Our flat-pack range has no shoe cabinet for family halls, and two retail chains have asked for one.
We need a closed cabinet that tidies a family's shoes and the small things that go with them.

1. Volume: 2,000 a year.
2. Space: at most 1,350 mm wide, 1,450 mm high, and 480 mm from wall to front with its fixings. Skirtings are 20 mm thick.
3. Shoes: at least 20 pairs out of sight, lying flat. Allow 170 mm of width, 300 mm of length, 150 mm of height and 2 kg a pair. They often go in damp.
4. Slippers for four people, reached without opening anything.
5. Keys, gloves and polish: a closed place near hand height, 8 kg in all, with two thirds of its length reachable from above.
6. The top takes 20 kg of bags and post. No surface under shoes may sag more than 4 mm.
7. Halls are narrow. Nothing may stand out from the closed front, and nothing opened may reach more than 420 mm beyond it. One end may touch a side wall.
8. Floors are mopped: leave 100 mm clear underneath.
9. It must stand with everything open, item 5 loaded and no shoes inside. A child of 25 kg leaning on any opened part must not tip it over.
10. It ships flat, with no piece over 1,350 x 450 mm. Two adults assemble it with hand tools and a drill. At most 95 kg in all.
11. Factory cost: 180 dollars, packed.
12. We have panel saws, routers, boring and edging machines, a spray line, a joinery shop and a packing line. Suppliers cover board, timber, glass, metalwork, plastics moulding and fittings.

---

## What the hall and the shoes ask for

Four pairs in a row weigh 8 kg, so I size a long shelf for 10 kg. The harder cases are tipping with everything open, long-term sag, and doors that open into a narrow hall.

## Four levels, two bays, three doors

| Choice | Taken | Alternative | Why it loses |
|---|---|---|---|
| Shoe levels | Four, cabinet 1,200 x 1,280 high | Three, at the full 1,350 width | 21 pairs, but the long shelf, also 22 mm thick, sags about 1.8 mm when new and 5.9 mm after years, and the doors reach 415 mm into the hall |
| | | Five | It fits at 150 mm clear, 1,398 mm high, but four levels already pass the 20 pairs, and it costs two more shelves |
| Doors | Three of 384 mm | Two of 577 mm | They reach about 558 mm into the hall |
| Bays | 764 and 378 mm | Three equal bays | Also six pairs a level, but with another divider, three more shelves and their pins |
| Door position | Between the sides | In front of the sides | With the same links, a door flush with the side's outer face opens to about 18 mm past the cabinet's end and hits a side wall |
| Grip | Finger recess | Push latches | Five more bought fittings |
| Small things | Two drawers | Lidded top | Bags and post must come off first |

At 170 mm a pair, the bays take four and two pairs, or 24 over four levels. Clear height is 166 mm, or 162 between the long shelves. The shelves are 327 mm deep.

From the ground up come 120 mm legs, an open niche 148 mm high for slippers, the shoe levels and the drawers. The niche's two bays, as wide as those above, take four and two pairs.

## Where the doors can hang

The left and right doors hang on the sides. The middle door hangs on the main divider, whose edge lies behind the joint between the middle and right doors. The right door doesn't hang there too: two hinge plates back to back would need 12 mm pilot holes from both faces of an 18 mm board, and hinges at other heights would make it a third kind of door.

I use bought concealed hinges, inset for the outer doors and half overlay for the middle one. Their links carry the door inward as it turns. At 90 degrees its outer face stands 17.5 mm inside the side panel, and its free edge is 365 mm in front of the cabinet. At the 95.5 degree stop it stays 2 mm inside the end of the top.

## Opening without handles

A 33 mm recess runs between the doors and the drawer fronts. Both have a 13 mm bevel at 45 degrees behind the edge, which leaves a 5 mm land. A rail behind the recess hides the inside. Its upper edge lies 1 mm above the fronts' lower edge, and an 11 mm throat remains between rail and bevel for the fingertips.

The rail also stiffens the drawer deck. Standing on edge, 18 x 58 mm, it has a second moment of 18 x 58³/12 = 293,000 mm⁴, against 166,000 for the deck.

## Board thickness and sag

With E = 2,700 N/mm² and 133 N including its own weight, a long shelf of 18 mm board sags 5 x 133 x 764³/(384 x 2,700 x 159,000) = 1.8 mm. In 16 mm board this is 2.5 mm. Creep multiplies either figure over the years, so I take 18 mm for the boards. With 22 mm throughout, the cabinet would weigh about 104 kg. But lasting load takes MDF indoors to about 3.25 times its first sag, 5.9 mm here. So the long shelves alone are 22 mm thick: 1.8 x 140/133 x (18/22)³ x 3.25 = 3.4 mm, for 2 kg more.

The main divider brings about 550 N onto the floor panel. With the niche divider in the middle of the cabinet, 193 mm away, the floor would sag 3 mm when new, and creep would take that to nearly 10. So the niche divider stands under the main divider, and a middle leg under the middle of both.

The floor runs on over the niche divider. With shoes in the long bay alone it carries 0.176 N/mm there, its own weight included, and the moment over the divider is about 9,060 Nmm. It sags 5 x 0.176 x 773⁴/(384 x 2,700 x 175,000) - 9,060 x 773²/(16 x 2,700 x 175,000) = 1.0 mm, and 3.25 times that, 3.3 mm, after years. The two dividers' dowels are staggered: 10 mm deep from both faces, they would meet in the 18 mm floor.

## Keeping it on its feet

Closed and empty, 90 kg acts about 0.175 m behind the line of the front feet, which gives 154 Nm. Loading the drawers adds 14, opening the doors takes 21 and pulling the drawers out takes 45. About 102 Nm remains, so it stands. But a pull of 93 N at drawer height, 1.1 m up, would tip it.

A child of 25 kg on the end of a door brings 245 N x 0.376 m = 92 Nm, which leaves 10 Nm in hand. The front feet and a steel plate see to that. But it is under a tenth of the 102, on an estimated mass, and a child who also pulls outward with 10 N at the door's top, 1.05 m up, uses it up. The front legs stand close behind the front edge, and the corner legs splay 10 degrees to the front and rear, so the cabinet tips about a line only 10 mm behind its front. With legs 60 mm in and splayed toward the corners, that line would lie 26 mm farther back. With full drawers and the child, this would cost (98 + 25) x 9.81 x 0.026 = 31 Nm, and the child would tip it.

The plate, 1,000 x 80 x 6 mm and 3.8 kg, is screwed under the bottom's rear edge. It is worth 3.8 x 9.81 x 0.35 = 13 Nm; without it the child would win by 3 Nm. Against a pull, two ties join the top's rear edge to the wall, each rated at 530 N.

## Damp shoes

The shelves stop 37 mm behind the doors, so air that enters at the door gaps can rise in front of them. It leaves through a 40 mm vent in the uppermost level of each bay. The ties' brackets keep the cabinet off the wall, so the vents stay open.

## What each piece is made of

The cost aim rules out painting. Melamine-faced board comes finished and needs only edge bands. Faced chipboard is cheaper, but its coarse core tears at the bevels and gives the band a poor seat, so I take MDF.

| Pieces | Material | Process | What it asks of the shape |
|---|---|---|---|
| Carcass boards, shelves, doors, fronts | Faced MDF, 18 mm; long shelves 22 mm | Router, then boring jig for edge holes | Edge holes for joints on the centre plane; blanks 1 mm short where banded |
| Drawer sides and backs | Faced MDF, 15 mm | Router, boring jig | 6 mm grooves, 0.6 mm wider than the bottom |
| Back, drawer bottoms | Faced MDF, 3 and 4 mm | Router | Back in three strips, the widest 397.4 mm |
| Legs | Black ABS | Injection moulding | 3.5 mm wall, hollow, drawn along the leg's axis |
| Visible edges | ABS band, 1 mm | Hot-melt glue, trimmed | A wider band over the bevels |

A one-piece back would be about 1,170 mm wide, far over the 450 mm limit, so it is split. Its strips are screwed beside the seams and taped.

Turned wooden legs would need a finish that survives the mop and seats cut at an angle. At 8,000 corner legs a year a mould is the better way. The upright middle leg needs its own tool for only 2,000, which I accept for the support it gives.

## Bought fittings

Hinges, ball runners, cams, dowels, shelf pins, door pads, screws and anti-tip kits are bought. So is the steel plate, a flat bar that comes cut, drilled and zinc-plated. The runners are 350 mm long with 270 mm of travel. Full-extension runners would cost more and bring the drawers further forward. Each has 13.0 mm of room; it accepts 12.7 to 13.5.

Cams close the joints at the sides and under the top, where screws would show. Dowels carry the shear.

## Order of assembly

1. Join the main divider and niche divider to the floor. Add the deck with its drawer divider, then the rail.
2. Fit runners and hinge plates to the sides, push the sides on and turn the cams. Screw on the bottom.
3. With the carcass on its front, slide in the back strips, screw and tape them, and fit the legs and the steel plate.
4. Stand it up, lower the top on and lock it through the drawer openings.
5. Fit the shelves and screw the back to them.
6. Fix the wall brackets, thread the ties and draw them up.
7. Hang the doors, then build the drawers and slide them in.

## Check against the brief

| Need | Verdict |
|---|---|
| Volume | Met: the processes suit 2,000 a year |
| Space | Met: 1,200 of 1,350 mm wide, 1,280 of 1,450 high, 425 of 480 from the wall |
| Shoes | Met: 24 pairs for the 20 asked; 327 mm deep for 300, and 166 mm clear, or 162 between the thicker shelves, for 150 |
| Damp | To be tested with damp pairs on every level and the doors shut |
| Slippers | Met: room for six pairs |
| Small things | Met: 252 of 334 mm reachable, 75%; 5 kg rated a drawer |
| Top, 20 kg | To be tested; rated 25 kg |
| Sag, 4 mm | Met by estimate: long shelf and floor about 1.0 mm when new, 3.4 and 3.3 mm after years of load; to be tested |
| Front and swing | Met for the front and the reach: nothing stands out; 365 of 420 mm when open. Not settled beside a side wall: at its stop a door leaves 2 mm with the hinges at their middle setting, and none if it is set 2 mm outward. The hinges need a clip that stops them nearer 90 degrees, which isn't in the model yet |
| Clear underneath | Met: 110 mm under the heads of the steel plate's screws, for the 100 asked |
| Stands open | Met by estimate, 102 Nm in hand; to be tested |
| Child of 25 kg | Not shown: 10 Nm in hand without the ties, for a load straight down only; an outward pull of 10 N at the door's top uses it up. To be tested. Strength of hinges and runners to be tested |
| Flat pack | Met: largest board 1,200 x 400 mm, within 1,350 x 450; the joints close with a screwdriver and hammer, and the drill is for the wall plugs |
| Mass | Not shown: about 90 kg unpacked leaves 5 kg below the limit for packaging and denser board. A packed set must be weighed before release. The 4.5 m² of 18 mm board weighs 61 kg at 750 kg/m³, the long shelves 12 and the steel plate 4 |
| Cost | Not costed, so the 180 dollars stay open until parts, work and packing are priced. Faced board, one main divider, no latches and part-extension runners serve it |

Weak spots: against a pull or a heavier child, safety depends on the buyer drilling the wall. This is unresolved: the 5 kg left under the mass limit, which packaging needs too, would add only 17 Nm as a heavier steel plate, so the retail chains must be asked whether wall fixing can be a condition of use. The right door and its hinges narrow the small bay's mouth to about 330 mm, so two pairs go in one after the other. Men's pairs 220 mm wide fit only four to a level.

design.py (build123d, millimetres) builds the pieces and their assembly, and ends with product, the parts list, where each made piece names the folder of its shop programs. Its other words: bodies: what moves as one, the first standing still; joins: how the copies of a body hold; joints: a tree, each at 0 in the pose drawn; stops: copies that meet at the end of a range; loops: pins that close a linkage; order: each copy with the way it comes from, and how far; show: about six seconds of the product at work; stands: false if it is held, hung or bolted down; carries: the load of its use; yearly: how many are made in a year; spec: the ratings, loads, sizes and flows of such a product. Part 1 of 2:

FILE: design.py
"""Flat-pack shoe cabinet: two drawers over three doors and an open niche, on five legs."""
from cmath import phase, rect
from collections import defaultdict
from math import acos, degrees, radians, tan

from build123d import *


# Carcass: x from the middle, y from the front, z from the ground
WIDTH, DEPTH, HEIGHT, LEG_H = 1200, 400, 1280, 120
T = 18
BAND = 1  # thickness of the ABS edge band
OVERHANG = 2  # of top and bottom past the sides
SETBACK = 22  # of what lies behind the doors
NICHE_H, SHELF_PITCH, SHELVES = 148, 184, 3
RAIL_H = 58  # it ends just behind the drawer fronts, so that the fingers reach over it
INNER = WIDTH / 2 - OVERHANG - T
SIDE_X = INNER + T / 2
SIDE_Z, TOP_Z = LEG_H + T, HEIGHT - T
FLOOR_Z = SIDE_Z + NICHE_H
DECK_Z = 1024  # lower edge of the rail
SHELF_Z = [FLOOR_Z + SHELF_PITCH * (i + 1) for i in range(SHELVES)]
SHELF_Y, SHELF_GAP = 55, 2  # air rises in front of the shelves; they reach the back, and are screwed to it
WIDE_SHELF_T = 22  # in 18, creep would take its sag past 4

# Back
BACK_Y = 382
BACK_T = 3
GROOVE, PLAY = 6, 0.6  # depth of the grooves, and room in them for the board's tolerance
LEAD_IN = 1.5  # at the mouth of the top's groove
SEAM, SEAM_X, BACK_X = 0.6, 199, INNER + GROOVE
VENT_D, VENT_X, VENT_Z = 40, 397, 922
SEAM_SCREW = 30  # from a seam to the screws beside it
BACK_SCREW_X = [s * x for s in (-1, 1) for x in (SEAM_X - SEAM_SCREW, SEAM_X + SEAM_SCREW, 490)]  # in floor and deck
SHELF_SCREW_X = {"Wide shelf": [-SEAM_X - SEAM_SCREW, -SEAM_X + SEAM_SCREW], "Narrow shelf": [SEAM_X + SEAM_SCREW]}
TAPE_W, TAPE_T = 30, 0.3  # behind the seams

# Doors
DOOR_GAP, DOOR_H = 2, 762
DOOR_W = (2 * INNER - 4 * DOOR_GAP) / 3
BEVEL = 13  # 45 degree finger grip
DIVIDER_X = (DOOR_W + DOOR_GAP) / 2
HINGE_Z = (104, DOOR_H - 104)
PAD_D, PAD_H, PAD_IN = 8, SETBACK - T, 20
PAD_Z = (T / 2, DECK_Z - FLOOR_Z + 5.5)  # one meets the floor, one the rail
DOORS = {  # hand (1: hung on its left), x of the hinged edge, x of the wall, opening
    "left": (1, DOOR_GAP - INNER, -INNER, 88),
    "middle": (-1, DOOR_W / 2, DIVIDER_X - T / 2, 90),
    "right": (-1, INNER - DOOR_GAP, INNER, 88),
}

# Concealed hinge, 35 cup with screws 48 apart; x from the shut door's hinged edge, y from its face
CUP_D, CUP_DEEP, CUP_X = 35, 13, 21.5
CUP_SCREWS = [(CUP_X + 6, -24), (CUP_X + 6, 24)]
CUP_FLANGE_T, CUP_FLANGE_H = 2, 66
PLATE_Y, PLATE_SCREW_Z = T + 1.5 + 37, (-16, 16)  # System 32: 37 behind the door and its gap
PLATE_T, PLATE_H, PLATE_W = 1.5, 60, 20
SADDLE_Y, SADDLE_W, SADDLE_H = (46, 90), 16, 11  # the arm slides onto it
ADJUST = 2  # of the door, each way in height, width and depth
SET_Y, CLAMP_Y, ARM_WEB = 68, 83, 4  # the arm's two screws
ARM_SCREW_D, ARM_SCREW_L = 4, 8
ARM_H, LINK_H, LINK_PIN_D, RIVET_D, RIVET_H = 19, 12, 2, 3.5, 1
CRANKS = {"Inset": -DOOR_GAP, "Overlay": (T - DOOR_GAP) / 2}  # x of the panel that each kind of arm is cranked for
HINGE_PARTS = ("arm", "cup", "inner link", "outer link")
HINGES = {"left": ("Inset", 1), "middle": ("Overlay", 1), "right": ("Inset", 3)}  # crank, and number of the lower one
LINKS = {  # pin in the arm, pin in the cup, bow
    "Inner": (33 + 42j, 10 + 18j, 6),
    "Outer": (43 + 28j, 17 + 16j, 3.5),
}
DOOR_SWING = 95.5  # the links meet

# Drawer fronts
FRONT_GAP, FRONT_H, FRONT_Z = 4, 173, 1081
FRONT_W = INNER - 1.5 * FRONT_GAP
FRONT_X = (FRONT_GAP + FRONT_W) / 2

# Drawer boxes and runners
RUNNER_L, RUNNER_H, RUNNER_SHEET = 350, 35, 1.2  # side-mounted ball runner
RUNNER_ROOM = 13  # it takes 12.7 to 13.5 a side; the boards' tolerance makes this 12.75 to 13.25
RUNNER_Y, STROKE = 30, 270
RUNNER_HOLES = {1: (37, 149, 277), -1: (69, 181, 309)}  # left and right use different holes, so that screws miss in the divider
BOX_T, BOX_H, BOX_L, BOX_Z = 15, 140, 360, 1100
BOX_W = INNER - T / 2 - 2 * RUNNER_ROOM
BOX_X = (INNER + T / 2) / 2
BOX_SIDE_X = (BOX_W - BOX_T) / 2
BOX_BACK_Y = 360
BOX_JOINT_Z = (35, BOX_H - 35)
BASE_T, BASE_Z = 4, 10
RUNNER_Z = BOX_Z + BOX_H / 2

# Legs
LEG_TOP_D, LEG_FOOT_D, LEG_FOOT_R = 46, 27, 4.5
SPLAY = 10  # to the front and rear
LEG_X, LEG_Y, MIDDLE_LEG_Y = 543, (40, DEPTH - 60), 200  # the front feet stand far forward, against tipping
LEG_WALL, LEG_ROOT_R, LEG_MOUTH_R, FLANGE_D, FLANGE_T = 3.5, 1.5, 6, 74, 4.5
FLANGE_TAPER, HOLE_DRAFT = 0.2, SPLAY + 3  # so that the mould draws along the leg; the holes are narrowest under the screw heads
LEG_SCREWS = [(x, y) for x in (-21, 21) for y in (-21, 21)]

# Steel plate under the bottom's rear edge, against tipping; the legs' screws hold it too
BALLAST_L, BALLAST_W, BALLAST_T = 1000, 80, 6
BALLAST_SCREW_X = (-450, -150, 150, 450)

# Anti-tip kits: a bracket on the top's rear edge, one on the wall, and a tie through both
BRACKET_L, BRACKET_W, BRACKET_T, BRACKET_HOLES = 50, 12, 1.5, (-16, 16)
EYE_W, EYE_H = 10, 4  # inside the bracket's bridge
BRACKET_X, BRACKET_Z = (-400, 400), TOP_Z + 10
TIE_L, TIE_W, TIE_T, TIE_HEAD = 300, 7.6, 1.5, (12, 10, 7)
PLUG_D, PLUG_L = 6, 30
WALL_Y = DEPTH + 25  # the ties are drawn up to whatever gap the skirting leaves

# Joints and their fittings
FIXING_Y, DOWEL_Y = (110, 310), (78, 342)
NICHE_DOWEL_Y = (142, 278)  # in the floor's lower face, clear of the main divider's dowels in the upper one
RAIL_DOWEL_X, RAIL_DOWEL_Z = (-400, 0, 400), (13, 45)
DOWEL_D, DOWEL_L, DOWEL_IN_FACE, DOWEL_TIGHT = 8, 30, 10, 0.08
CAM_D, CAM_REACH, CAM_FOOT = 15, 34, 4.5  # cam connector 15/34; its foot lies below the bolt's axis
BOLT_HOLE_D, BOLT_THREAD_D, BOLT_THREAD = 8, 6.3, 11
SYSTEM_D = 5  # holes for bolts and shelf pins
PIN_L, PIN_Y = 16, (SHELF_Y + 37, BACK_Y - 34)
SCREWS = {  # diameter, length, pilot, clearance
    "Carcass screw": (5, 50, 3.5, 5.5),
    "Drawer screw": (4, 40, 2.8, 4.5),
    "Leg screw": (4.2, 19, 3, 4.5),
    "Bracket screw": (4.2, 38, 3, 4.5),
    "Hinge screw": (3.5, 16, 2.5, 4),
    "Plate screw": (3.5, 13, 2.5, 4),
    "Back screw": (3, 20, 2, 3.5),
    "Runner screw": (3.5, 13, 2.5, 4),
}
PAN_HEADS = {"Leg screw": (8, 3.5), "Bracket screw": (8, 3.5), "Plate screw": (6.6, 2.9), "Runner screw": (6.6, 2.9)}

BOARDS = {  # finished extent along x, y and z, and the edges that are banded
    "Top": ((-WIDTH / 2, WIDTH / 2), (0, DEPTH), (0, T), "-x +x -y"),  # the bottom too
    "Side": ((-T / 2, T / 2), (0, DEPTH), (0, TOP_Z - SIDE_Z), "-y"),
    "Floor": ((-INNER, INNER), (SETBACK, BACK_Y), (0, T), "-y"),
    "Rail": ((-INNER, INNER), (0, T), (0, RAIL_H), "-z +z"),
    "Main divider": ((-T / 2, T / 2), (SETBACK, BACK_Y), (0, DECK_Z - FLOOR_Z - T), "-y"),
    "Niche divider": ((-T / 2, T / 2), (SETBACK, BACK_Y), (0, NICHE_H), "-y"),
    "Drawer divider": ((-T / 2, T / 2), (SETBACK + T, BACK_Y), (0, TOP_Z - DECK_Z - T), "-y"),
    "Wide shelf": ((SHELF_GAP - INNER, DIVIDER_X - T / 2 - SHELF_GAP), (SHELF_Y, BACK_Y), (0, WIDE_SHELF_T), "-y"),
    "Narrow shelf": ((DIVIDER_X + T / 2 + SHELF_GAP, INNER - SHELF_GAP), (SHELF_Y, BACK_Y), (0, T), "-y"),
    "Door": ((-DOOR_W / 2, DOOR_W / 2), (0, T), (0, DOOR_H), "-x +x -z +z"),
    "Front": ((-FRONT_W / 2, FRONT_W / 2), (0, T), (0, FRONT_H), "-x +x -z +z"),
    "Drawer side": ((-BOX_T / 2, BOX_T / 2), (T, T + BOX_L), (0, BOX_H), "+z"),
    "Drawer back": ((BOX_T - BOX_W / 2, BOX_W / 2 - BOX_T), (-BOX_T / 2, BOX_T / 2), (0, BOX_H), "+z"),
}
GRIPS = {"Door": -1, "Front": 0}  # bevelled behind the upper or the lower edge

X, Y, Z = Vector(1, 0, 0), Vector(0, 1, 0), Vector(0, 0, 1)
SIDES = (-1, 1)
UPRIGHTS = (-SIDE_X, 0, SIDE_X)  # what the top is joined to
LOWER_UPRIGHTS = (-SIDE_X, DIVIDER_X, SIDE_X)  # what the bottom is joined to
CORNER_LEGS = [Pos(s * LEG_X, y) * Rot(0, 0, way * 90) for s in SIDES for way, y in zip(SIDES, LEG_Y)]
HANGING = (Align.CENTER, Align.CENTER, Align.MAX)


# ---------------------------------------------------------------- features

def block(xs, ys, zs, mode=Mode.ADD):
    """A box between two values on each axis."""
    with Locations((sum(xs) / 2, sum(ys) / 2, sum(zs) / 2)):
        Box(*(abs(b - a) for a, b in (xs, ys, zs)), mode=mode)


def board(kind, band=BAND):
    """A blank, cut short where it is banded; without a band, the finished shape."""
    *extent, banded = BOARDS[kind]
    with BuildPart() as blank:
        block(*[(low + band * (f"-{axis}" in banded), high - band * (f"+{axis}" in banded))
                for axis, (low, high) in zip("xyz", extent)])
        if kind in GRIPS:
            grip = blank.edges().filter_by(Axis.X).group_by(Axis.Z)[GRIPS[kind]].sort_by(Axis.Y)[-1]
            chamfer(grip, BEVEL + band * tan(radians(45 / 2)))
    return blank.part


def facing(points, out):
    return [Plane(Vector(point), z_dir=out) for point in points]


def row(x, ys, z):
    return [Vector(x, y, z) for y in ys]


def bore(mouths, out, d, depth=None):
    """Holes that open toward out; through, if they have no depth."""
    with Locations(*facing(mouths, out)):
        Hole(d / 2, depth)


def countersink(mouths, out, screw):
    d, _, _, clearance = SCREWS[screw]
    with Locations(*facing(mouths, out)):
        CounterSinkHole(clearance / 2, d, counter_sink_angle=90)


def pilot(mouths, out, screw, through):
    """Pilot holes for a screw that first passes through so much."""
    _, length, d, _ = SCREWS[screw]
    bore(mouths, out, d, length - through + 0.5)


def dowel_face(mouths, out):
    bore(mouths, out, DOWEL_D, DOWEL_IN_FACE)


def dowel_edge(mouths, out):
    bore(mouths, out, DOWEL_D, DOWEL_L - DOWEL_IN_FACE + 2)


def bolt_face(mouths, out):
    bore(mouths, out, SYSTEM_D, BOLT_THREAD + 1)


def cam_seats(mouths, out, face, t):
    return [Vector(mouth) - out * CAM_REACH + face * t / 2 for mouth in mouths]


def cam_edge(mouths, out, face, t):
    bore(cam_seats(mouths, out, face, t), face, CAM_D, t / 2 + CAM_FOOT)
    bore(mouths, out, BOLT_HOLE_D, CAM_REACH - CAM_D / 4)


# A carcass joint runs from front to back, between a face and an edge: two dowels, and two cams or two screws.

def cammed_face(x, z, out):
    dowel_face(row(x, DOWEL_Y, z), out)
    bolt_face(row(x, FIXING_Y, z), out)


def cammed_edge(x, z, out, face):
    dowel_edge(row(x, DOWEL_Y, z), out)
    cam_edge(row(x, FIXING_Y, z), out, face, T)


def screwed_face(x, z, out):
    dowel_face(row(x, DOWEL_Y, z), out)
    countersink([mouth - out * T for mouth in row(x, FIXING_Y, z)], -out, "Carcass screw")


def screwed_edge(z, out):
    dowel_edge(row(0, DOWEL_Y, z), out)
    pilot(row(0, FIXING_Y, z), out, "Carcass screw", T)


def pin_points(x, z0=0):
    return [(x, y, z + SYSTEM_D / 2 - z0) for z in SHELF_Z for y in PIN_Y]


def plate_points(x, z0=0):
    return [(x, PLATE_Y, FLOOR_Z + z + dz - z0) for z in HINGE_Z for dz in PLATE_SCREW_Z]


def runner_points(x, z, hand):
    return row(x, [RUNNER_Y + y for y in RUNNER_HOLES[hand]], z)


def back_points(xs, y, levels):
    return [(x, y, z + T / 2) for x in xs for z in levels]


def frame_screws(y):
    """Through the back into floor, deck and main divider."""
    return back_points(BACK_SCREW_X, y, (FLOOR_Z, DECK_Z)) + back_points([DIVIDER_X], y, SHELF_Z)


def shelf_screws(y):
    return back_points(sum(SHELF_SCREW_X.values(), []), y, SHELF_Z)


def bracket_points(xs, y, z):
    return [(x + dx, y, z) for x in xs for dx in BRACKET_HOLES]


def leg_points(z):
    return [(leg * Pos(x, y, z)).position for leg in (*CORNER_LEGS, Pos(DIVIDER_X, MIDDLE_LEG_Y)) for x, y in LEG_SCREWS]


def ballast_points(z):
    return [(x, DEPTH - BALLAST_W / 2, z) for x in BALLAST_SCREW_X]


# ---------------------------------------------------------------- carcass

def make_top():
    with BuildPart() as top:
        add(board("Top"))
        with BuildSketch(Plane((0, BACK_Y + BACK_T / 2, 0))):
            SlotCenterToCenter(2 * BACK_X, BACK_T + PLAY)
        extrude(amount=GROOVE, mode=Mode.SUBTRACT)
        chamfer(top.faces().sort_by(Axis.Z)[0].inner_wires().edges(), LEAD_IN)
        for x in UPRIGHTS:
            cammed_face(x, 0, -Z)
        pilot(bracket_points(BRACKET_X, DEPTH, BRACKET_Z - TOP_Z), Y, "Bracket screw", BRACKET_T)
    return top.part


def make_bottom():
    with BuildPart() as bottom:
        add(board("Top"))
        with BuildSketch(Plane((0, BACK_Y + BACK_T / 2, T))):
            SlotCenterToCenter(2 * BACK_X, BACK_T + PLAY)
        extrude(amount=-GROOVE, mode=Mode.SUBTRACT)
        for x in LOWER_UPRIGHTS:
            screwed_face(x, T, Z)
        pilot(leg_points(0), -Z, "Leg screw", FLANGE_T)
        pilot(ballast_points(0), -Z, "Leg screw", BALLAST_T)
    return bottom.part


def make_side(hand):
    """hand 1: the left side, whose inner face looks to +x."""
    x, inward, h = hand * T / 2, X * hand, TOP_Z - SIDE_Z
    with BuildPart() as side:
        add(board("Side"))
        block((x - hand * GROOVE, x), (BACK_Y - PLAY / 2, BACK_Y + BACK_T + PLAY / 2), (0, h), Mode.SUBTRACT)
        screwed_edge(0, -Z)
        cammed_edge(0, h, Z, inward)
        for z in (FLOOR_Z, DECK_Z):
            cammed_face(x, z + T / 2 - SIDE_Z, inward)
        dowel_face([(x, SETBACK + T / 2, DECK_Z + z - SIDE_Z) for z in RAIL_DOWEL_Z], inward)
        bore(pin_points(x, SIDE_Z), inward, SYSTEM_D, PIN_L / 2 + 1)
        pilot(plate_points(x, SIDE_Z), inward, "Plate screw", PLATE_T)
        pilot(runner_points(x, RUNNER_Z - SIDE_Z, hand), inward, "Runner screw", RUNNER_SHEET)
    return side.part


def make_left_side():
    return make_side(1)


def make_right_side():
    return make_side(-1)


def make_floor():
    with BuildPart() as floor:
        add(board("Floor"))
        for s in SIDES:
            cammed_edge(s * INNER, T / 2, X * s, -Z)
        screwed_face(DIVIDER_X, T, Z)
        dowel_face(row(DIVIDER_X, NICHE_DOWEL_Y, 0), -Z)
        pilot(back_points(BACK_SCREW_X, BACK_Y, [0]), Y, "Back screw", BACK_T)
    return floor.part


def make_deck():
    with BuildPart() as deck:
        block((-INNER, INNER), (SETBACK + T, BACK_Y), (0, T))
        for s in SIDES:
            cammed_edge(s * INNER, T / 2, X * s, Z)
        screwed_face(DIVIDER_X, 0, -Z)
        screwed_face(0, T, Z)
        dowel_edge([(x, SETBACK + T, T / 2) for x in RAIL_DOWEL_X], -Y)
        pilot(back_points(BACK_SCREW_X, BACK_Y, [0]), Y, "Back screw", BACK_T)
    return deck.part


def make_rail():
    with BuildPart() as rail:
        add(board("Rail"))
        dowel_face([(x, T, T / 2) for x in RAIL_DOWEL_X], Y)
        for s in SIDES:
            dowel_edge([(s * INNER, T / 2, z) for z in RAIL_DOWEL_Z], X * s)
    return rail.part


def make_main_divider():
    z0 = FLOOR_Z + T
    with BuildPart() as divider:
        add(board("Main divider"))
        screwed_edge(0, -Z)
        screwed_edge(DECK_Z - z0, Z)
        bore(pin_points(-T / 2, z0), -X, SYSTEM_D)
        pilot(plate_points(-T / 2, z0), -X, "Plate screw", PLATE_T)
        pilot(back_points([0], BACK_Y, [z - z0 for z in SHELF_Z]), Y, "Back screw", BACK_T)
    return divider.part


def make_niche_divider():
    with BuildPart() as divider:
        add(board("Niche divider"))
        screwed_edge(0, -Z)
        dowel_edge(row(0, NICHE_DOWEL_Y, NICHE_H), Z)
    return divider.part


def make_drawer_divider():
    z0 = DECK_Z + T
    with BuildPart() as divider:
        add(board("Drawer divider"))
        screwed_edge(0, -Z)
        cammed_edge(0, TOP_Z - z0, Z, X)
        for hand in SIDES:
            bore(runner_points(T / 2, RUNNER_Z - z0, hand), X, SCREWS["Runner screw"][2])
    return divider.part


def make_shelf(kind):
    with BuildPart() as shelf:
        add(board(kind))
        with BuildSketch():  # notches for its pins
            with Locations(*[(end, y) for end in BOARDS[kind][0] for y in PIN_Y]):
                SlotOverall(PIN_L + SYSTEM_D, SYSTEM_D + PLAY)
        extrude(amount=SYSTEM_D, mode=Mode.SUBTRACT)
        pilot(back_points(SHELF_SCREW_X[kind], BACK_Y, [0]), Y, "Back screw", BACK_T)
    return shelf.part


def make_wide_shelf():
    return make_shelf("Wide shelf")


def make_narrow_shelf():
    return make_shelf("Narrow shelf")


def make_back(left, right):
    """The strip of the back between these two x; its origin lies at the left one."""
    with BuildPart() as back:
        block((SEAM / 2, right - left - SEAM / 2), (0, BACK_T), (-GROOVE, TOP_Z - SIDE_Z + GROOVE - 2 * PLAY))
        countersink([(x - left, y, z - SIDE_Z) for x, y, z in frame_screws(BACK_T) + shelf_screws(BACK_T) if left < x < right],
                    Y, "Back screw")
        for x in (-VENT_X, VENT_X):
            if left < x < right:
                bore([(x - left, BACK_T, VENT_Z - SIDE_Z)], Y, VENT_D)
    return back.part


def make_left_back():
    return make_back(-BACK_X, -SEAM_X)


def make_middle_back():
    return make_back(-SEAM_X, SEAM_X)


def make_right_back():
    return make_back(SEAM_X, BACK_X)


def make_leg(splay):
    """Hollow, leaning to +x; its origin is the middle of the flange's seat."""
    def level(depth):
        return Plane((depth * tan(radians(splay)), 0, -depth))

    with BuildPart() as leg:
        for depth, d in ((0, FLANGE_D), (FLANGE_T, FLANGE_D - FLANGE_TAPER)):
            with BuildSketch(level(depth)):
                Circle(d / 2)
        loft()
        for wall, mode in ((0, Mode.ADD), (LEG_WALL, Mode.SUBTRACT)):
            for depth, d in ((0, LEG_TOP_D), (LEG_H - wall, LEG_FOOT_D)):
                with BuildSketch(level(depth)):
                    Circle(d / 2 - wall)
            loft(mode=mode)
            fillet(leg.edges(Select.LAST).group_by(Axis.Z)[0], LEG_FOOT_R - wall)
        fillet(leg.edges().filter_by_position(Axis.Z, -FLANGE_T - 0.1, -FLANGE_T + 0.1).sort_by(SortBy.LENGTH)[0], LEG_ROOT_R)
        fillet(leg.edges().group_by(Axis.Z)[-1].sort_by(SortBy.LENGTH)[0], LEG_MOUTH_R)
        clearance = SCREWS["Leg screw"][3]
        with Locations(*facing([(x, y, -FLANGE_T) for x, y in LEG_SCREWS], -Z)):
            Cone(clearance / 2 + FLANGE_T * tan(radians(HOLE_DRAFT)), clearance / 2, FLANGE_T, align=HANGING, mode=Mode.SUBTRACT)
    return leg.part


def make_corner_leg():
    return make_leg(SPLAY)

def make_middle_leg():
    return make_leg(0)


def make_steel_plate():
    """Its upper face, at z = 0, lies against the bottom."""
    with BuildPart() as plate:
        block((-BALLAST_L / 2, BALLAST_L / 2), (DEPTH - BALLAST_W, DEPTH), (-BALLAST_T, 0))
        bore(ballast_points(-BALLAST_T), -Z, SCREWS["Leg screw"][3])
    return plate.part


# ---------------------------------------------------------------- doors and drawers

def cup_points(hand, y):
    return [(hand * x, y, z + dz) for z in HINGE_Z for x, dz in CUP_SCREWS]


def make_door(hand):
    with BuildPart() as door:
        add(Pos(hand * DOOR_W / 2, 0) * board("Door"))
        bore([(hand * CUP_X, T, z) for z in HINGE_Z], Y, CUP_D, CUP_DEEP)
        pilot(cup_points(hand, T), Y, "Hinge screw", CUP_FLANGE_T)
    return door.part


def make_left_door():
    return make_door(1)


def make_right_door():
    return make_door(-1)


def make_drawer_front(side):
    """Its origin lies on the middle of the box, at its own lower edge."""
    middle, z0 = side * (FRONT_X - BOX_X), BOX_Z - FRONT_Z
    with BuildPart() as front:
        add(Pos(middle, 0) * board("Front"))
        with BuildSketch(Plane((0, T, z0 + BASE_Z + (BASE_T + PLAY) / 2), x_dir=X, z_dir=Y)):
            SlotCenterToCenter(BOX_W - 2 * (BOX_T - GROOVE), BASE_T + PLAY)
        extrude(amount=-GROOVE, mode=Mode.SUBTRACT)
        bolt_face([(s * BOX_SIDE_X, T, z0 + z) for s in SIDES for z in BOX_JOINT_Z], Y)
    return front.part


def make_left_front():
    return make_drawer_front(-1)


def make_right_front():
    return make_drawer_front(1)

def make_drawer_side(hand):
    x, inward = hand * BOX_T / 2, X * hand
    with BuildPart() as side:
        add(board("Drawer side"))
        block((x - hand * GROOVE, x), (T, T + BOX_L), (BASE_Z, BASE_Z + BASE_T + PLAY), Mode.SUBTRACT)
        cam_edge([(0, T, z) for z in BOX_JOINT_Z], -Y, inward, BOX_T)
        countersink([(-x, BOX_BACK_Y, z) for z in BOX_JOINT_Z], -inward, "Drawer screw")
        bore(runner_points(x, BOX_H / 2, 1), inward, SCREWS["Runner screw"][2])
    return side.part


def make_left_drawer_side():
    return make_drawer_side(1)


def make_right_drawer_side():
    return make_drawer_side(-1)


def make_drawer_back():
    half = BOX_W / 2 - BOX_T
    with BuildPart() as back:
        add(board("Drawer back"))
        block((-half, half), (-BOX_T / 2, GROOVE - BOX_T / 2), (BASE_Z, BASE_Z + BASE_T + PLAY), Mode.SUBTRACT)
        for s in SIDES:
            pilot([(s * half, 0, z) for z in BOX_JOINT_Z], X * s, "Drawer screw", BOX_T)
    return back.part


def make_drawer_bottom():
    deep = GROOVE - PLAY
    half = BOX_W / 2 - BOX_T + deep
    with BuildPart() as bottom:
        block((-half, half), (T - deep, BOX_BACK_Y - BOX_T / 2 + deep), (0, BASE_T))
    return bottom.part


# ---------------------------------------------------------------- bought fittings

def turned(*outline):
    """A round part from its (radius, z) outline, which begins and ends on the axis."""
    with BuildPart() as part:
        with BuildSketch(Plane.XZ):
            Polygon(*outline, align=None)
        revolve(axis=Axis.Z)
    return part.part


def make_band(kind):
    """Edge band from the roll, as it lies on a board of this kind, trimmed flush and rounded; of two alike, the lower."""
    blank = board(kind)
    with BuildPart() as band:
        add(board(kind, band=0))
        add(blank, mode=Mode.SUBTRACT)
        fillet(band.edges().filter_by(lambda edge: edge.distance_to(blank) > BAND / 2), BAND / 2)
    return band.solids().sort_by(Axis.Z)[0]


def pan_head(d, across, high):
    return [(0, high), (across / 3, high), (across / 2, 0.55 * high), (across / 2, 0), (d / 2, 0)]


def make_screw(name):
    d, length, _, _ = SCREWS[name]
    head = pan_head(d, *PAN_HEADS[name]) if name in PAN_HEADS else [(0, 0), (d, 0), (d / 2, -d / 2)]
    return turned(*head, (d / 2, 1.2 * d - length), (0.15, -length), (0, -length))


def make_arm_screw():
    return turned(*pan_head(ARM_SCREW_D, 8, 3.1), (ARM_SCREW_D / 2, -ARM_SCREW_L), (0, -ARM_SCREW_L))


def make_dowel():
    """Drawn over its flutes, which crush in the hole."""
    r, low, high = (DOWEL_D + DOWEL_TIGHT) / 2, -DOWEL_IN_FACE, DOWEL_L - DOWEL_IN_FACE
    return turned((0, high), (r - 1, high), (r, high - 1), (r, low + 1), (r - 1, low), (0, low))


def make_shelf_pin():
    r, half = SYSTEM_D / 2, PIN_L / 2
    return turned((0, half), (r, half), (r, 1), (r + 1, 1), (r + 1, 0), (r, 0), (r, -half), (0, -half))


def make_door_pad():
    return turned((0, 0), (PAD_D / 2, 0), (0.42 * PAD_D, -PAD_H), (0, -PAD_H))


def make_cam_bolt():
    neck, head = CAM_REACH - 8.5, CAM_REACH - 3.1
    return turned((0, head + 2.5), (3.25, head + 2.5), (3.25, head), (1.75, head), (1.75, neck), (3.9, neck),
                  (3.9, 0), (BOLT_THREAD_D / 2, 0), (BOLT_THREAD_D / 2, -BOLT_THREAD), (0, -BOLT_THREAD))


def make_cam(t):
    """Locked on a bolt that comes from +x; the ramp that draws the bolt in is drawn concentric."""
    r, axis, foot = CAM_D / 2, -t / 2, -t / 2 - CAM_FOOT
    with BuildPart() as cam:
        Cylinder(r - 0.1, -foot, align=HANGING)
        bore([(0, 0, foot)], -Z, 9, 8)
        block((-r, r), (-r, 2), (axis - 1.8, axis + 1.8), Mode.SUBTRACT)
        block((-r, 0), (-2, 2), (foot, axis), Mode.SUBTRACT)
        Box(8, 1.5, 4, mode=Mode.SUBTRACT)
        Box(1.5, 8, 4, mode=Mode.SUBTRACT)
    return cam.part


def make_hinge_plate():
    """Mounting plate on a panel at x = 0. Its slots set the door's height."""
    with BuildPart() as plate:
        with BuildSketch(Plane((0, PLATE_Y, 0), x_dir=Z, z_dir=X)):
            SlotOverall(PLATE_H, PLATE_W)
            with Locations(*[(z, 0) for z in PLATE_SCREW_Z]):
                SlotCenterToCenter(2 * ADJUST, SCREWS["Plate screw"][3], mode=Mode.SUBTRACT)
        extrude(amount=PLATE_T)
        block((0, SADDLE_H - ADJUST), SADDLE_Y, (-SADDLE_W / 2, SADDLE_W / 2))
        block((0, SADDLE_H), ((SET_Y + CLAMP_Y) / 2, SADDLE_Y[1]), (-SADDLE_W / 2, SADDLE_W / 2))
        bore([(SADDLE_H, CLAMP_Y, 0)], X, ARM_SCREW_D, ARM_SCREW_L)
    return plate.part


def make_hinge_arm(wall):
    """Cranked for a panel at this x. The front screw sets the door sideways; the rear one clamps it, in a slot, at its depth.
    The pressed channel is drawn solid and its rocking seat flat."""
    pins = [(pin.real, pin.imag) for pin, _, _ in LINKS.values()]
    foot, seat, web = wall + PLATE_T + ADJUST, wall + SADDLE_H, wall + SADDLE_H + ARM_WEB
    front, rear = SADDLE_Y
    with BuildPart() as arm:
        with BuildSketch():
            Polygon((foot, front), (wall + 13, front), (29, 41), (41, 25), (46, 25), (46, 44), (web, 62), (web, rear), (foot, rear),
                    align=None)
            fillet(vertices().filter_by(lambda corner: corner.X > seat and corner.Y < rear - 1), 2)
        extrude(amount=ARM_H / 2, both=True)
        with Locations(*pins):
            Cylinder(RIVET_D / 2, ARM_H + 2 * RIVET_H)
        chamfer(arm.edges().filter_by(lambda edge: abs(edge.center().Z) > ARM_H / 2 + 0.9 * RIVET_H), RIVET_H / 2)
        block((wall + 13, 46), (25, 45), (-LINK_H / 2 - 0.1, LINK_H / 2 + 0.1), Mode.SUBTRACT)
        block((wall, seat), (front - 1, rear), (-SADDLE_W / 2 - 0.1, SADDLE_W / 2 + 0.1), Mode.SUBTRACT)
        bore(pins, Z, LINK_PIN_D + 0.1, ARM_H / 2 - 1)
        bore([(web, SET_Y, 0)], X, ARM_SCREW_D, ARM_WEB)
        with BuildSketch(Plane((seat, rear, 0), x_dir=Y, z_dir=X)):
            SlotCenterToCenter(2 * (rear - CLAMP_Y + ADJUST), ARM_SCREW_D + 0.3)
        extrude(amount=ARM_WEB, mode=Mode.SUBTRACT)
    return arm.part


def make_hinge_cup():
    with BuildPart() as cup:
        with BuildSketch(Plane((CUP_X, T, 0), x_dir=X, z_dir=Y)):
            Circle(CUP_D / 2 - 0.1)
        extrude(amount=0.5 - CUP_DEEP)
        with BuildSketch(Plane((CUP_X + 2.5, T, 0), x_dir=X, z_dir=Y)):
            RectangleRounded(31, CUP_FLANGE_H, 10)
        extrude(amount=CUP_FLANGE_T)
        slot = (-LINK_H / 2 - 0.1, LINK_H / 2 + 0.1)
        block((CUP_X - 15, CUP_X + 15), (T - CUP_DEEP + 1.5, T), slot, Mode.SUBTRACT)
        block((0, 2 * CUP_X), (T, T + CUP_FLANGE_T), slot, Mode.SUBTRACT)
        bore([(pin.real, pin.imag) for _, pin, _ in LINKS.values()], Z, LINK_PIN_D + 0.1, ARM_H / 2 - 1)
        countersink([(x, T + CUP_FLANGE_T, z) for x, z in CUP_SCREWS], Y, "Hinge screw")
    return cup.part


def make_hinge_link(name):
    """A bowed strip with an eye and a pin at each end; the closing spring is left out."""
    arm_pin, cup_pin, bow = LINKS[name]
    length = abs(cup_pin - arm_pin)
    with BuildPart() as link:
        with BuildSketch():
            SlotArc(Edge.make_three_point_arc((0, 0), (length / 2, bow), (length, 0)), 2)
            with Locations((0, 0), (length, 0)):
                Circle(2)
        extrude(amount=LINK_H / 2, both=True)
        with Locations((0, 0), (length, 0)):
            Cylinder(LINK_PIN_D / 2, ARM_H - 2.4)
    return link.part


def make_cabinet_rail():
    """Outer rail of a runner, on a wall at x = 0."""
    s, half = RUNNER_SHEET, RUNNER_H / 2
    with BuildPart() as rail:
        block((0, 10), (0, RUNNER_L), (-half, half))
        block((s, 10 - s), (0, RUNNER_L - s), (s - half, half - s), Mode.SUBTRACT)
        block((s, 10), (0, RUNNER_L - s), (-13, 13), Mode.SUBTRACT)
        bore(row(s, RUNNER_HOLES[1] + RUNNER_HOLES[-1], 0), X, SCREWS["Runner screw"][3])
    return rail.part


def make_drawer_rail():
    """Inner rail with its ball cages, drawn as fitted; stop, release lever and detent are inside."""
    s, half = RUNNER_SHEET, RUNNER_H / 2 - RUNNER_SHEET - 0.1
    with BuildPart() as rail:
        block((s + 0.1, RUNNER_ROOM), (0, RUNNER_L - s), (-12.5, 12.5))
        block((s + 0.1, 9.9 - s), (0, RUNNER_L - s), (-half, half))
        block((0, RUNNER_ROOM - s), (0, RUNNER_L), (s - 12.5, 12.5 - s), Mode.SUBTRACT)
        bore(row(RUNNER_ROOM, RUNNER_HOLES[1], 0), X, SCREWS["Runner screw"][3])
    return rail.part


def make_wall_bracket():
    """A strap on a face at y = 0, with a bridge for the tie."""
    half, zs = EYE_W / 2, (-BRACKET_W / 2, BRACKET_W / 2)
    with BuildPart() as bracket:
        block((-BRACKET_L / 2, BRACKET_L / 2), (0, BRACKET_T), zs)
        block((-half - BRACKET_T, half + BRACKET_T), (0, EYE_H + BRACKET_T), zs)
        block((-half, half), (0, EYE_H), zs, Mode.SUBTRACT)
        bore(bracket_points([0], BRACKET_T, 0), Y, SCREWS["Bracket screw"][3])
    return bracket.part


def make_wall_tie():
    """Drawn up round both bridges, with its tail cut off; its origin lies midway between them."""
    span = WALL_Y - DEPTH - 2 * EYE_H
    with BuildPart() as tie:
        with BuildSketch(Plane.YZ):
            RectangleRounded(span + 2 * TIE_T, BRACKET_W + 2 * TIE_T, TIE_T)
            Rectangle(span, BRACKET_W, mode=Mode.SUBTRACT)
        extrude(amount=TIE_W / 2, both=True)
        with Locations((0, 0, BRACKET_W / 2 + TIE_T)):
            Box(*TIE_HEAD, align=HANGING)
    return tie.part


def make_wall_plug():
    with BuildPart() as plug:
        Cylinder(PLUG_D / 2, PLUG_L, align=HANGING)
        Hole(SCREWS["Bracket screw"][2] / 2)
    return plug.part


def make_tape():
    with BuildPart() as tape:
        block((-TAPE_W / 2, TAPE_W / 2), (0, TAPE_T), (1, TOP_Z - SIDE_Z - 1))
    return tape.part


# ---------------------------------------------------------------- how a door swings

def swing(angle):
    """For a door opened so far: where its hinged corner is, and the direction of each link."""
    turn = rect(1, -radians(angle))
    (p, a), (q, b) = [(arm - turn * cup, abs(cup - arm)) for arm, cup, _ in LINKS.values()]
    span = abs(q - p)
    corner = p + rect(a, phase(q - p) - acos((a * a + span * span - b * b) / (2 * a * span)))
    return corner, {name: degrees(phase(corner + turn * cup - arm)) % 360 for name, (arm, cup, _) in LINKS.items()}


def handed(hand):
    """Turns a hinge or runner over for the other hand."""
    return Rot(0, 90 - 90 * hand, 0)


def door_place(door):
    hand, x, _, angle = DOORS[door]
    corner, _ = swing(angle)
    return Pos(x + hand * corner.real, corner.imag, FLOOR_Z) * Rot(0, 0, -hand * angle)


def plate_places(door):
    hand, _, wall, _ = DOORS[door]
    return [Pos(wall, 0, FLOOR_Z + z) * handed(hand) for z in HINGE_Z]


def arm_places(*doors):
    return [Pos(DOORS[door][1], 0, FLOOR_Z + z) * handed(DOORS[door][0]) for door in doors for z in HINGE_Z]


def cup_places(*doors):
    return [door_place(door) * Pos(0, 0, z) * handed(DOORS[door][0]) for door in doors for z in HINGE_Z]


def link_places(name, *doors):
    pin = LINKS[name][0]
    return [arm * Pos(pin.real, pin.imag) * Rot(0, 0, swing(DOORS[door][3])[1][name]) for door in doors for arm in arm_places(door)]


def door_joint(door, angle):
    """The turn of the door on its outer links, from its opening in DOORS to this one."""
    drawn = DOORS[door][3]
    return angle + swing(angle)[1]["Outer"] - drawn - swing(drawn)[1]["Outer"]


# ---------------------------------------------------------------- order of assembly

FITTINGS = defaultdict(list)  # the places of each kind of fitting, in the order of fitting
TIGHT = []  # each dowel and the panel that it is tapped into
GLUED = []  # each edge band and its board
RUNNERS = [(-INNER, 1), (-T / 2, -1), (T / 2, 1), (INNER, -1)]  # x of the wall, and hand
PIN_WALLS = [(-INNER, 1), (DIVIDER_X - T / 2, -1), (DIVIDER_X + T / 2, 1), (INNER, -1)]
FIRST = {door: 2 * i + 1 for i, door in enumerate(DOORS)}  # number of its lower plate and pad


def put(names, way=None, travel=60):
    return {"put": names.split(", ")} | ({"from": way, "travel": travel} if way else {})


def aside(name, steps, way, travel=60):
    """What is built aside, and then put in as one."""
    return [{"group": name, "steps": steps}, put(f"@{name}", way, travel)]


def glue_on(panel, band, way):
    GLUED.append([band, panel, "glue"])
    return put(band, way)


def edged(panel, band, way=-Y):
    """A board leaves the works with its edge band glued on."""
    return [put(panel), glue_on(panel, band, way)]


def hinge(door, part, upper=0):
    crank, first = HINGES[door]
    return f"{crank} {part}-{first + upper}"


def fit(kind, points, out, frame=Location()):
    """Notes where fittings sit, and gives the step that puts them in along their axes."""
    places = [frame * plane.location for plane in facing(points, out)]
    names = [f"{kind}-{len(FITTINGS[kind]) + i + 1}" for i in range(len(places))]
    FITTINGS[kind] += places
    return put(", ".join(names), Plane(places[0]).z_dir)


def lock(kind, mouths, out, face, t=T):
    """Each cam drops over its bolt's head and is turned half a turn."""
    steps = []
    for seat in cam_seats(mouths, out, face, t):
        FITTINGS[kind].append(Plane(seat, x_dir=out, z_dir=face).location)
        steps.append(put(f"{kind}-{len(FITTINGS[kind])}", face, 20) | {"turn": {"at": seat, "axis": face, "angle": 180}})
    return steps


def tap_in(panel, points, out):
    """Fluted dowels are tapped home in a face, and are shut in once the other panel is on."""
    step = fit("Dowel", points, out)
    TIGHT.extend([dowel, f"{panel}-1", "press"] for dowel in step["put"])
    return step


def dowels(panel, x, z, out):
    return tap_in(panel, row(x, DOWEL_Y, z), out)


def screws(x, z, out):
    return fit("Carcass screw", row(x, FIXING_Y, z), out)


def bolts(x, z, out):
    return fit("Cam bolt", row(x, FIXING_Y, z), out)


def runner_steps(n):
    wall, hand = RUNNERS[n - 1]
    return [put(f"Cabinet rail-{n}", X * hand),
            fit("Runner screw", runner_points(wall + hand * RUNNER_SHEET, RUNNER_Z, hand), X * hand)]


def plate_steps(door):
    (hand, _, wall, _), n = DOORS[door], FIRST[door]
    return [put(f"Hinge plate-{n}, Hinge plate-{n + 1}", X * hand), fit("Plate screw", plate_points(wall + hand * PLATE_T), X * hand)]


def side_steps(door, n, runner):
    name, hand = f"{door.title()} side", DOORS[door][0]
    x, inward, levels = -hand * INNER, X * hand, (FLOOR_Z + T / 2, DECK_Z + T / 2)
    return [
        *aside(name, [
            *edged(f"{name}-1", f"Side band-{n}"), *runner_steps(runner), *plate_steps(door),
            *[step for z in levels for step in (dowels(name, x, z, inward), bolts(x, z, inward))],
            tap_in(name, [(x, SETBACK + T / 2, DECK_Z + z) for z in RAIL_DOWEL_Z], inward)], -inward),
        *lock("Cam", row(x, FIXING_Y, levels[0]), -inward, -Z),
        *lock("Cam", row(x, FIXING_Y, levels[1]), -inward, Z)]


def shelf_steps(name, n):
    return [{"group": f"{name} {n}", "steps": edged(f"{name}-{n}", f"{name} band-{n}")},
            put(f"@{name} {n}") | {"path": [Z * 10, -Y * DEPTH]}]


def door_steps(door, panel, n):
    """The door slides onto its plates, and the rear screw of each arm is tightened."""
    (hand, _, wall, angle), frame = DOORS[door], door_place(door)
    inner = Y.rotate(Axis.Z, -hand * angle)

    def arm_screws(y, proud):
        return fit("Arm screw", [(wall + hand * (SADDLE_H + ARM_WEB + proud), y, FLOOR_Z + z) for z in HINGE_Z], X * hand)

    return [
        *aside(f"{door} door", [
            *edged(panel, f"Door band-{n}", inner),
            *[put(", ".join(hinge(door, part, upper) for part in HINGE_PARTS), inner) for upper in (0, 1)],
            fit("Hinge screw", cup_points(hand, T + CUP_FLANGE_T), Y, frame), arm_screws(SET_Y, ADJUST),
            fit("Door pad", [(hand * (DOOR_W - PAD_IN), T, z) for z in PAD_Z], -Y, frame) | {"from": inner}], -Y, DEPTH),
        {"put": arm_screws(CLAMP_Y, 0)["put"], "path": [X * hand * 100, -Y * 500]}]


def drawer_steps(side, front, n):
    x, levels = side * BOX_X, [BOX_Z + z for z in BOX_JOINT_Z]
    joints = {s: [(x + s * BOX_SIDE_X, T, z) for z in levels] for s in SIDES}
    steps = edged(f"Drawer back-{n}", f"Drawer back band-{n}", Z)
    for s, name, k in ((-1, "Left", 2 * n - 1), (1, "Right", 2 * n)):
        outside = x + s * BOX_W / 2
        steps += [*aside(f"drawer side {k}", edged(f"{name} drawer side-{n}", f"Drawer side band-{k}", Z), X * s),
                  fit("Drawer screw", [(outside, BOX_BACK_Y, z) for z in levels], X * s),
                  put(f"Drawer rail-{k}", X * s),
                  fit("Runner screw", runner_points(outside + s * RUNNER_SHEET, RUNNER_Z, 1), X * s)]
    steps += [put(f"Drawer bottom-{n}", -Y, DEPTH),
              *aside(front, [*edged(f"{front}-1", f"Front band-{n}", Y), fit("Cam bolt", joints[-1] + joints[1], Y)], -Y),
              *[step for s in SIDES for step in lock("Drawer cam", joints[s], -Y, -X * s, BOX_T)]]
    return aside(f"drawer {n}", steps, -Y, DEPTH)


def wall_steps(x, n):
    """The wall's bracket is fixed with the cabinet away; the tie is threaded with it 100 off the wall, and drawn up from above."""
    return [*aside(f"wall {n}", [put(f"Wall bracket-{n + 2}"), fit("Wall plug", bracket_points([x], WALL_Y, BRACKET_Z), -Y) | {"from": Y},
                                 fit("Bracket screw", bracket_points([x], WALL_Y - BRACKET_T, BRACKET_Z), -Y)], Y),
            put(f"Wall tie-{n}") | {"in_place": "threaded"}]


def copies(steps):
    """All that these steps put in."""
    return [name for step in steps for name in (copies(step["steps"]) if "group" in step else step["put"]) if name[0] != "@"]

CARCASS = [  # it lies on its front for the backs and legs, and is stood up for the top and shelves
    *edged("Floor-1", "Floor band-1"), dowels("Floor", DIVIDER_X, FLOOR_Z + T, Z),
    *aside("main divider", [*edged("Main divider-1", "Main divider band-1"), *plate_steps("middle")], Z),
    screws(DIVIDER_X, FLOOR_Z, -Z), tap_in("Floor", row(DIVIDER_X, NICHE_DOWEL_Y, FLOOR_Z), -Z),
    *aside("niche divider", edged("Niche divider-1", "Niche divider band-1"), -Z),
    *aside("deck", [
        put("Deck-1"), dowels("Deck", 0, DECK_Z + T, Z),
        *aside("drawer divider", edged("Drawer divider-1", "Drawer divider band-1"), Z), screws(0, DECK_Z, -Z),
        *runner_steps(2), *runner_steps(3), dowels("Deck", DIVIDER_X, DECK_Z, -Z)], Z),
    screws(DIVIDER_X, DECK_Z + T, Z),
    *aside("rail", [
        *edged("Rail-1", "Rail band-1", -Z), glue_on("Rail-1", "Rail band-2", Z),
        tap_in("Rail", [(x, SETBACK + T, DECK_Z + T / 2) for x in RAIL_DOWEL_X], Y)], -Y),
    *side_steps("left", 1, 1), *side_steps("right", 2, 4),
    *aside("bottom", [*edged("Bottom-1", "Top band-2"), *[dowels("Bottom", x, SIDE_Z, Z) for x in LOWER_UPRIGHTS]], -Z),
    *[screws(x, LEG_H, -Z) for x in LOWER_UPRIGHTS],
    *[put(f"{name} back-1", Z, HEIGHT) for name in ("Left", "Middle", "Right")],
    fit("Back screw", frame_screws(BACK_Y + BACK_T), Y), put("Joint tape-1, Joint tape-2", Y),
    put("Corner leg-1, Corner leg-2, Corner leg-3, Corner leg-4, Middle leg-1", -Z),
    fit("Leg screw", leg_points(LEG_H - FLANGE_T), -Z),
    put("Steel plate-1", -Z), fit("Leg screw", ballast_points(LEG_H - BALLAST_T), -Z),
    *aside("top", [
        *edged("Top-1", "Top band-1"),
        *[dowels("Top", x, TOP_Z, -Z) for x in UPRIGHTS], *[bolts(x, TOP_Z, -Z) for x in UPRIGHTS]], Z),
    *[step for x, face in zip(UPRIGHTS, (X, X, -X)) for step in lock("Cam", row(x, FIXING_Y, TOP_Z), Z, face)],
    put("Wall bracket-1, Wall bracket-2", Y), fit("Bracket screw", bracket_points(BRACKET_X, DEPTH + BRACKET_T, BRACKET_Z), Y),
    *[fit("Shelf pin", pin_points(x), X * hand) for x, hand in PIN_WALLS],
    *[step for name in SHELF_SCREW_X for i in range(SHELVES) for step in shelf_steps(name, i + 1)],
    fit("Back screw", shelf_screws(BACK_Y + BACK_T), Y),
]
ANCHORS = [step for i, x in enumerate(BRACKET_X) for step in wall_steps(x, i + 1)]
DOOR_PANELS = dict(zip(DOORS, ("Left door-1", "Right door-1", "Right door-2")))
HUNG = {door: door_steps(door, panel, i + 1) for i, (door, panel) in enumerate(DOOR_PANELS.items())}
DRAWERS = {"left": drawer_steps(-1, "Left front", 1), "right": drawer_steps(1, "Right front", 2)}


if __name__ == "__main__":
    wide_shelf, narrow_shelf, right_door, corner_leg = make_wide_shelf(), make_narrow_shelf(), make_right_door(), make_corner_leg()
    left_drawer_side, right_drawer_side = make_left_drawer_side(), make_right_drawer_side()
    drawer_back, drawer_bottom, tape = make_drawer_back(), make_drawer_bottom(), make_tape()
    inset_arm, overlay_arm, cup = make_hinge_arm(CRANKS["Inset"]), make_hinge_arm(CRANKS["Overlay"]), make_hinge_cup()

    inner_link, outer_link, plate = make_hinge_link("Inner"), make_hinge_link("Outer"), make_hinge_plate()
    cabinet_rail, drawer_rail, wall_bracket, tie = make_cabinet_rail(), make_drawer_rail(), make_wall_bracket(), make_wall_tie()
    band = {kind: make_band(kind) for kind in BOARDS}
    runners = [Pos(wall, RUNNER_Y, RUNNER_Z) * handed(hand) for wall, hand in RUNNERS]

    def fitted(kind, part=None):
        part = part or make_screw(kind)
        return [place * part for place in FITTINGS[kind]]

    assembly = Compound(children=[
        Pos(0, 0, TOP_Z) * make_top(),  # Top-1
        Pos(0, 0, LEG_H) * make_bottom(),  # Bottom-1
        Pos(-SIDE_X, 0, SIDE_Z) * make_left_side(),  # Left side-1
        Pos(SIDE_X, 0, SIDE_Z) * make_right_side(),  # Right side-1
        Pos(0, 0, FLOOR_Z) * make_floor(),  # Floor-1
        Pos(0, 0, DECK_Z) * make_deck(),  # Deck-1
        Pos(0, SETBACK, DECK_Z) * make_rail(),  # Rail-1
        Pos(DIVIDER_X, 0, FLOOR_Z + T) * make_main_divider(),  # Main divider-1
        Pos(DIVIDER_X, 0, SIDE_Z) * make_niche_divider(),  # Niche divider-1
        Pos(0, 0, DECK_Z + T) * make_drawer_divider(),  # Drawer divider-1
        *[Pos(0, 0, z) * wide_shelf for z in SHELF_Z],  # Wide shelf
        *[Pos(0, 0, z) * narrow_shelf for z in SHELF_Z],  # Narrow shelf
        Pos(-BACK_X, BACK_Y, SIDE_Z) * make_left_back(),  # Left back-1
        Pos(-SEAM_X, BACK_Y, SIDE_Z) * make_middle_back(),  # Middle back-1
        Pos(SEAM_X, BACK_Y, SIDE_Z) * make_right_back(),  # Right back-1
        *[Pos(s * SEAM_X, BACK_Y + BACK_T, SIDE_Z) * tape for s in SIDES],  # Joint tape
        *[Pos(0, 0, LEG_H) * place * corner_leg for place in CORNER_LEGS],  # Corner leg
        Pos(DIVIDER_X, MIDDLE_LEG_Y, LEG_H) * make_middle_leg(),  # Middle leg-1
        Pos(0, 0, LEG_H) * make_steel_plate(),  # Steel plate-1
        door_place("left") * make_left_door(),  # Left door-1
        *[door_place(door) * right_door for door in ("middle", "right")],  # Right door
        *[place * plate for door in DOORS for place in plate_places(door)],  # Hinge plate
        *[place * inset_arm for place in arm_places("left", "right")],  # Inset arm
        *[place * cup for place in cup_places("left", "right")],  # Inset cup
        *[place * inner_link for place in link_places("Inner", "left", "right")],  # Inset inner link
        *[place * outer_link for place in link_places("Outer", "left", "right")],  # Inset outer link
        *[place * overlay_arm for place in arm_places("middle")],  # Overlay arm
        *[place * cup for place in cup_places("middle")],  # Overlay cup
        *[place * inner_link for place in link_places("Inner", "middle")],  # Overlay inner link
        *[place * outer_link for place in link_places("Outer", "middle")],  # Overlay outer link
        Pos(-BOX_X, 0, FRONT_Z) * make_left_front(),  # Left front-1
        Pos(BOX_X, 0, FRONT_Z) * make_right_front(),  # Right front-1
        *[Pos(s * BOX_X - BOX_SIDE_X, 0, BOX_Z) * left_drawer_side for s in SIDES],  # Left drawer side
        *[Pos(s * BOX_X + BOX_SIDE_X, 0, BOX_Z) * right_drawer_side for s in SIDES],  # Right drawer side
        *[Pos(s * BOX_X, BOX_BACK_Y, BOX_Z) * drawer_back for s in SIDES],  # Drawer back
        *[Pos(s * BOX_X, 0, BOX_Z + BASE_Z) * drawer_bottom for s in SIDES],  # Drawer bottom
        *[place * cabinet_rail for place in runners],  # Cabinet rail
        *[place * drawer_rail for place in runners],  # Drawer rail
        *[Pos(0, 0, z) * band["Top"] for z in (TOP_Z, LEG_H)],  # Top band
        *[Pos(s * SIDE_X, 0, SIDE_Z) * band["Side"] for s in SIDES],  # Side band
        Pos(0, 0, FLOOR_Z) * band["Floor"],  # Floor band-1
        Pos(0, SETBACK, DECK_Z) * band["Rail"],  # Rail band-1
        Pos(0, SETBACK + T, DECK_Z + RAIL_H) * Rot(180, 0, 0) * band["Rail"],  # Rail band-2
        Pos(DIVIDER_X, 0, FLOOR_Z + T) * band["Main divider"],  # Main divider band-1
        Pos(DIVIDER_X, 0, SIDE_Z) * band["Niche divider"],  # Niche divider band-1
        Pos(0, 0, DECK_Z + T) * band["Drawer divider"],  # Drawer divider band-1
        *[Pos(0, 0, z) * band["Wide shelf"] for z in SHELF_Z],  # Wide shelf band
        *[Pos(0, 0, z) * band["Narrow shelf"] for z in SHELF_Z],  # Narrow shelf band
        *[door_place(door) * Pos(DOORS[door][0] * DOOR_W / 2, 0) * band["Door"] for door in DOORS],  # Door band
        *[Pos(s * FRONT_X, 0, FRONT_Z) * band["Front"] for s in SIDES],  # Front band
        *[Pos(s * BOX_X + k * BOX_SIDE_X, 0, BOX_Z) * band["Drawer side"] for s in SIDES for k in SIDES],  # Drawer side band
        *[Pos(s * BOX_X, BOX_BACK_Y, BOX_Z) * band["Drawer back"] for s in SIDES],  # Drawer back band
        *[Pos(x, DEPTH, BRACKET_Z) * wall_bracket for x in BRACKET_X],  # Wall bracket
        *[Pos(x, WALL_Y, BRACKET_Z) * Rot(0, 0, 180) * wall_bracket for x in BRACKET_X],  # Wall bracket
        *[Pos(x, (DEPTH + WALL_Y) / 2, BRACKET_Z) * tie for x in BRACKET_X],  # Wall tie
        *fitted("Wall plug", make_wall_plug()),  # Wall plug
        *fitted("Dowel", make_dowel()),  # Dowel
        *fitted("Cam bolt", make_cam_bolt()),  # Cam bolt
        *fitted("Cam", make_cam(T)),  # Cam
        *fitted("Drawer cam", make_cam(BOX_T)),  # Drawer cam
        *fitted("Shelf pin", make_shelf_pin()),  # Shelf pin
        *fitted("Door pad", make_door_pad()),  # Door pad
        *fitted("Carcass screw"),  # Carcass screw
        *fitted("Drawer screw"),  # Drawer screw
        *fitted("Leg screw"),  # Leg screw
        *fitted("Bracket screw"),  # Bracket screw
        *fitted("Hinge screw"),  # Hinge screw
        *fitted("Plate screw"),  # Plate screw
        *fitted("Arm screw", make_arm_screw()),  # Arm screw
        *fitted("Back screw"),  # Back screw
        *fitted("Runner screw"),  # Runner screw
    ])

PANELS = ["Top", "Bottom", "Left side", "Right side", "Floor", "Deck", "Rail", "Main divider", "Niche divider",
          "Drawer divider", "Wide shelf", "Narrow shelf", "Left back", "Middle back", "Right back", "Left door",
          "Right door", "Left front", "Right front", "Left drawer side", "Right drawer side", "Drawer back", "Drawer bottom"]
COLOUR = "#c4bcae plastic"  # of the melamine faces and the edge bands
NICKELLED = {"material": "steel DC01", "finish": "nickel"}
HINGE = {crank: NICKELLED | {"bought": f"slide-on concealed hinge, {name}, 95 degrees, 35 cup, self-closing"}
         for crank, name in (("Inset", "inset (full crank)"), ("Overlay", "half overlay (half crank)"))}
RUNNER = {"bought": "ball-bearing drawer runner 350 x 35, with stop and release", "material": "steel DC01", "finish": "zinc steel"}


def folder(name):
    return name.lower().replace(" ", "_")


def tapped(x, y, deep):
    """The thread for an arm screw."""
    return {"threads": [{"male": False, "d": ARM_SCREW_D, "pitch": 0.7, "from": [x, y, 0], "to": [x - deep, y, 0]}]}
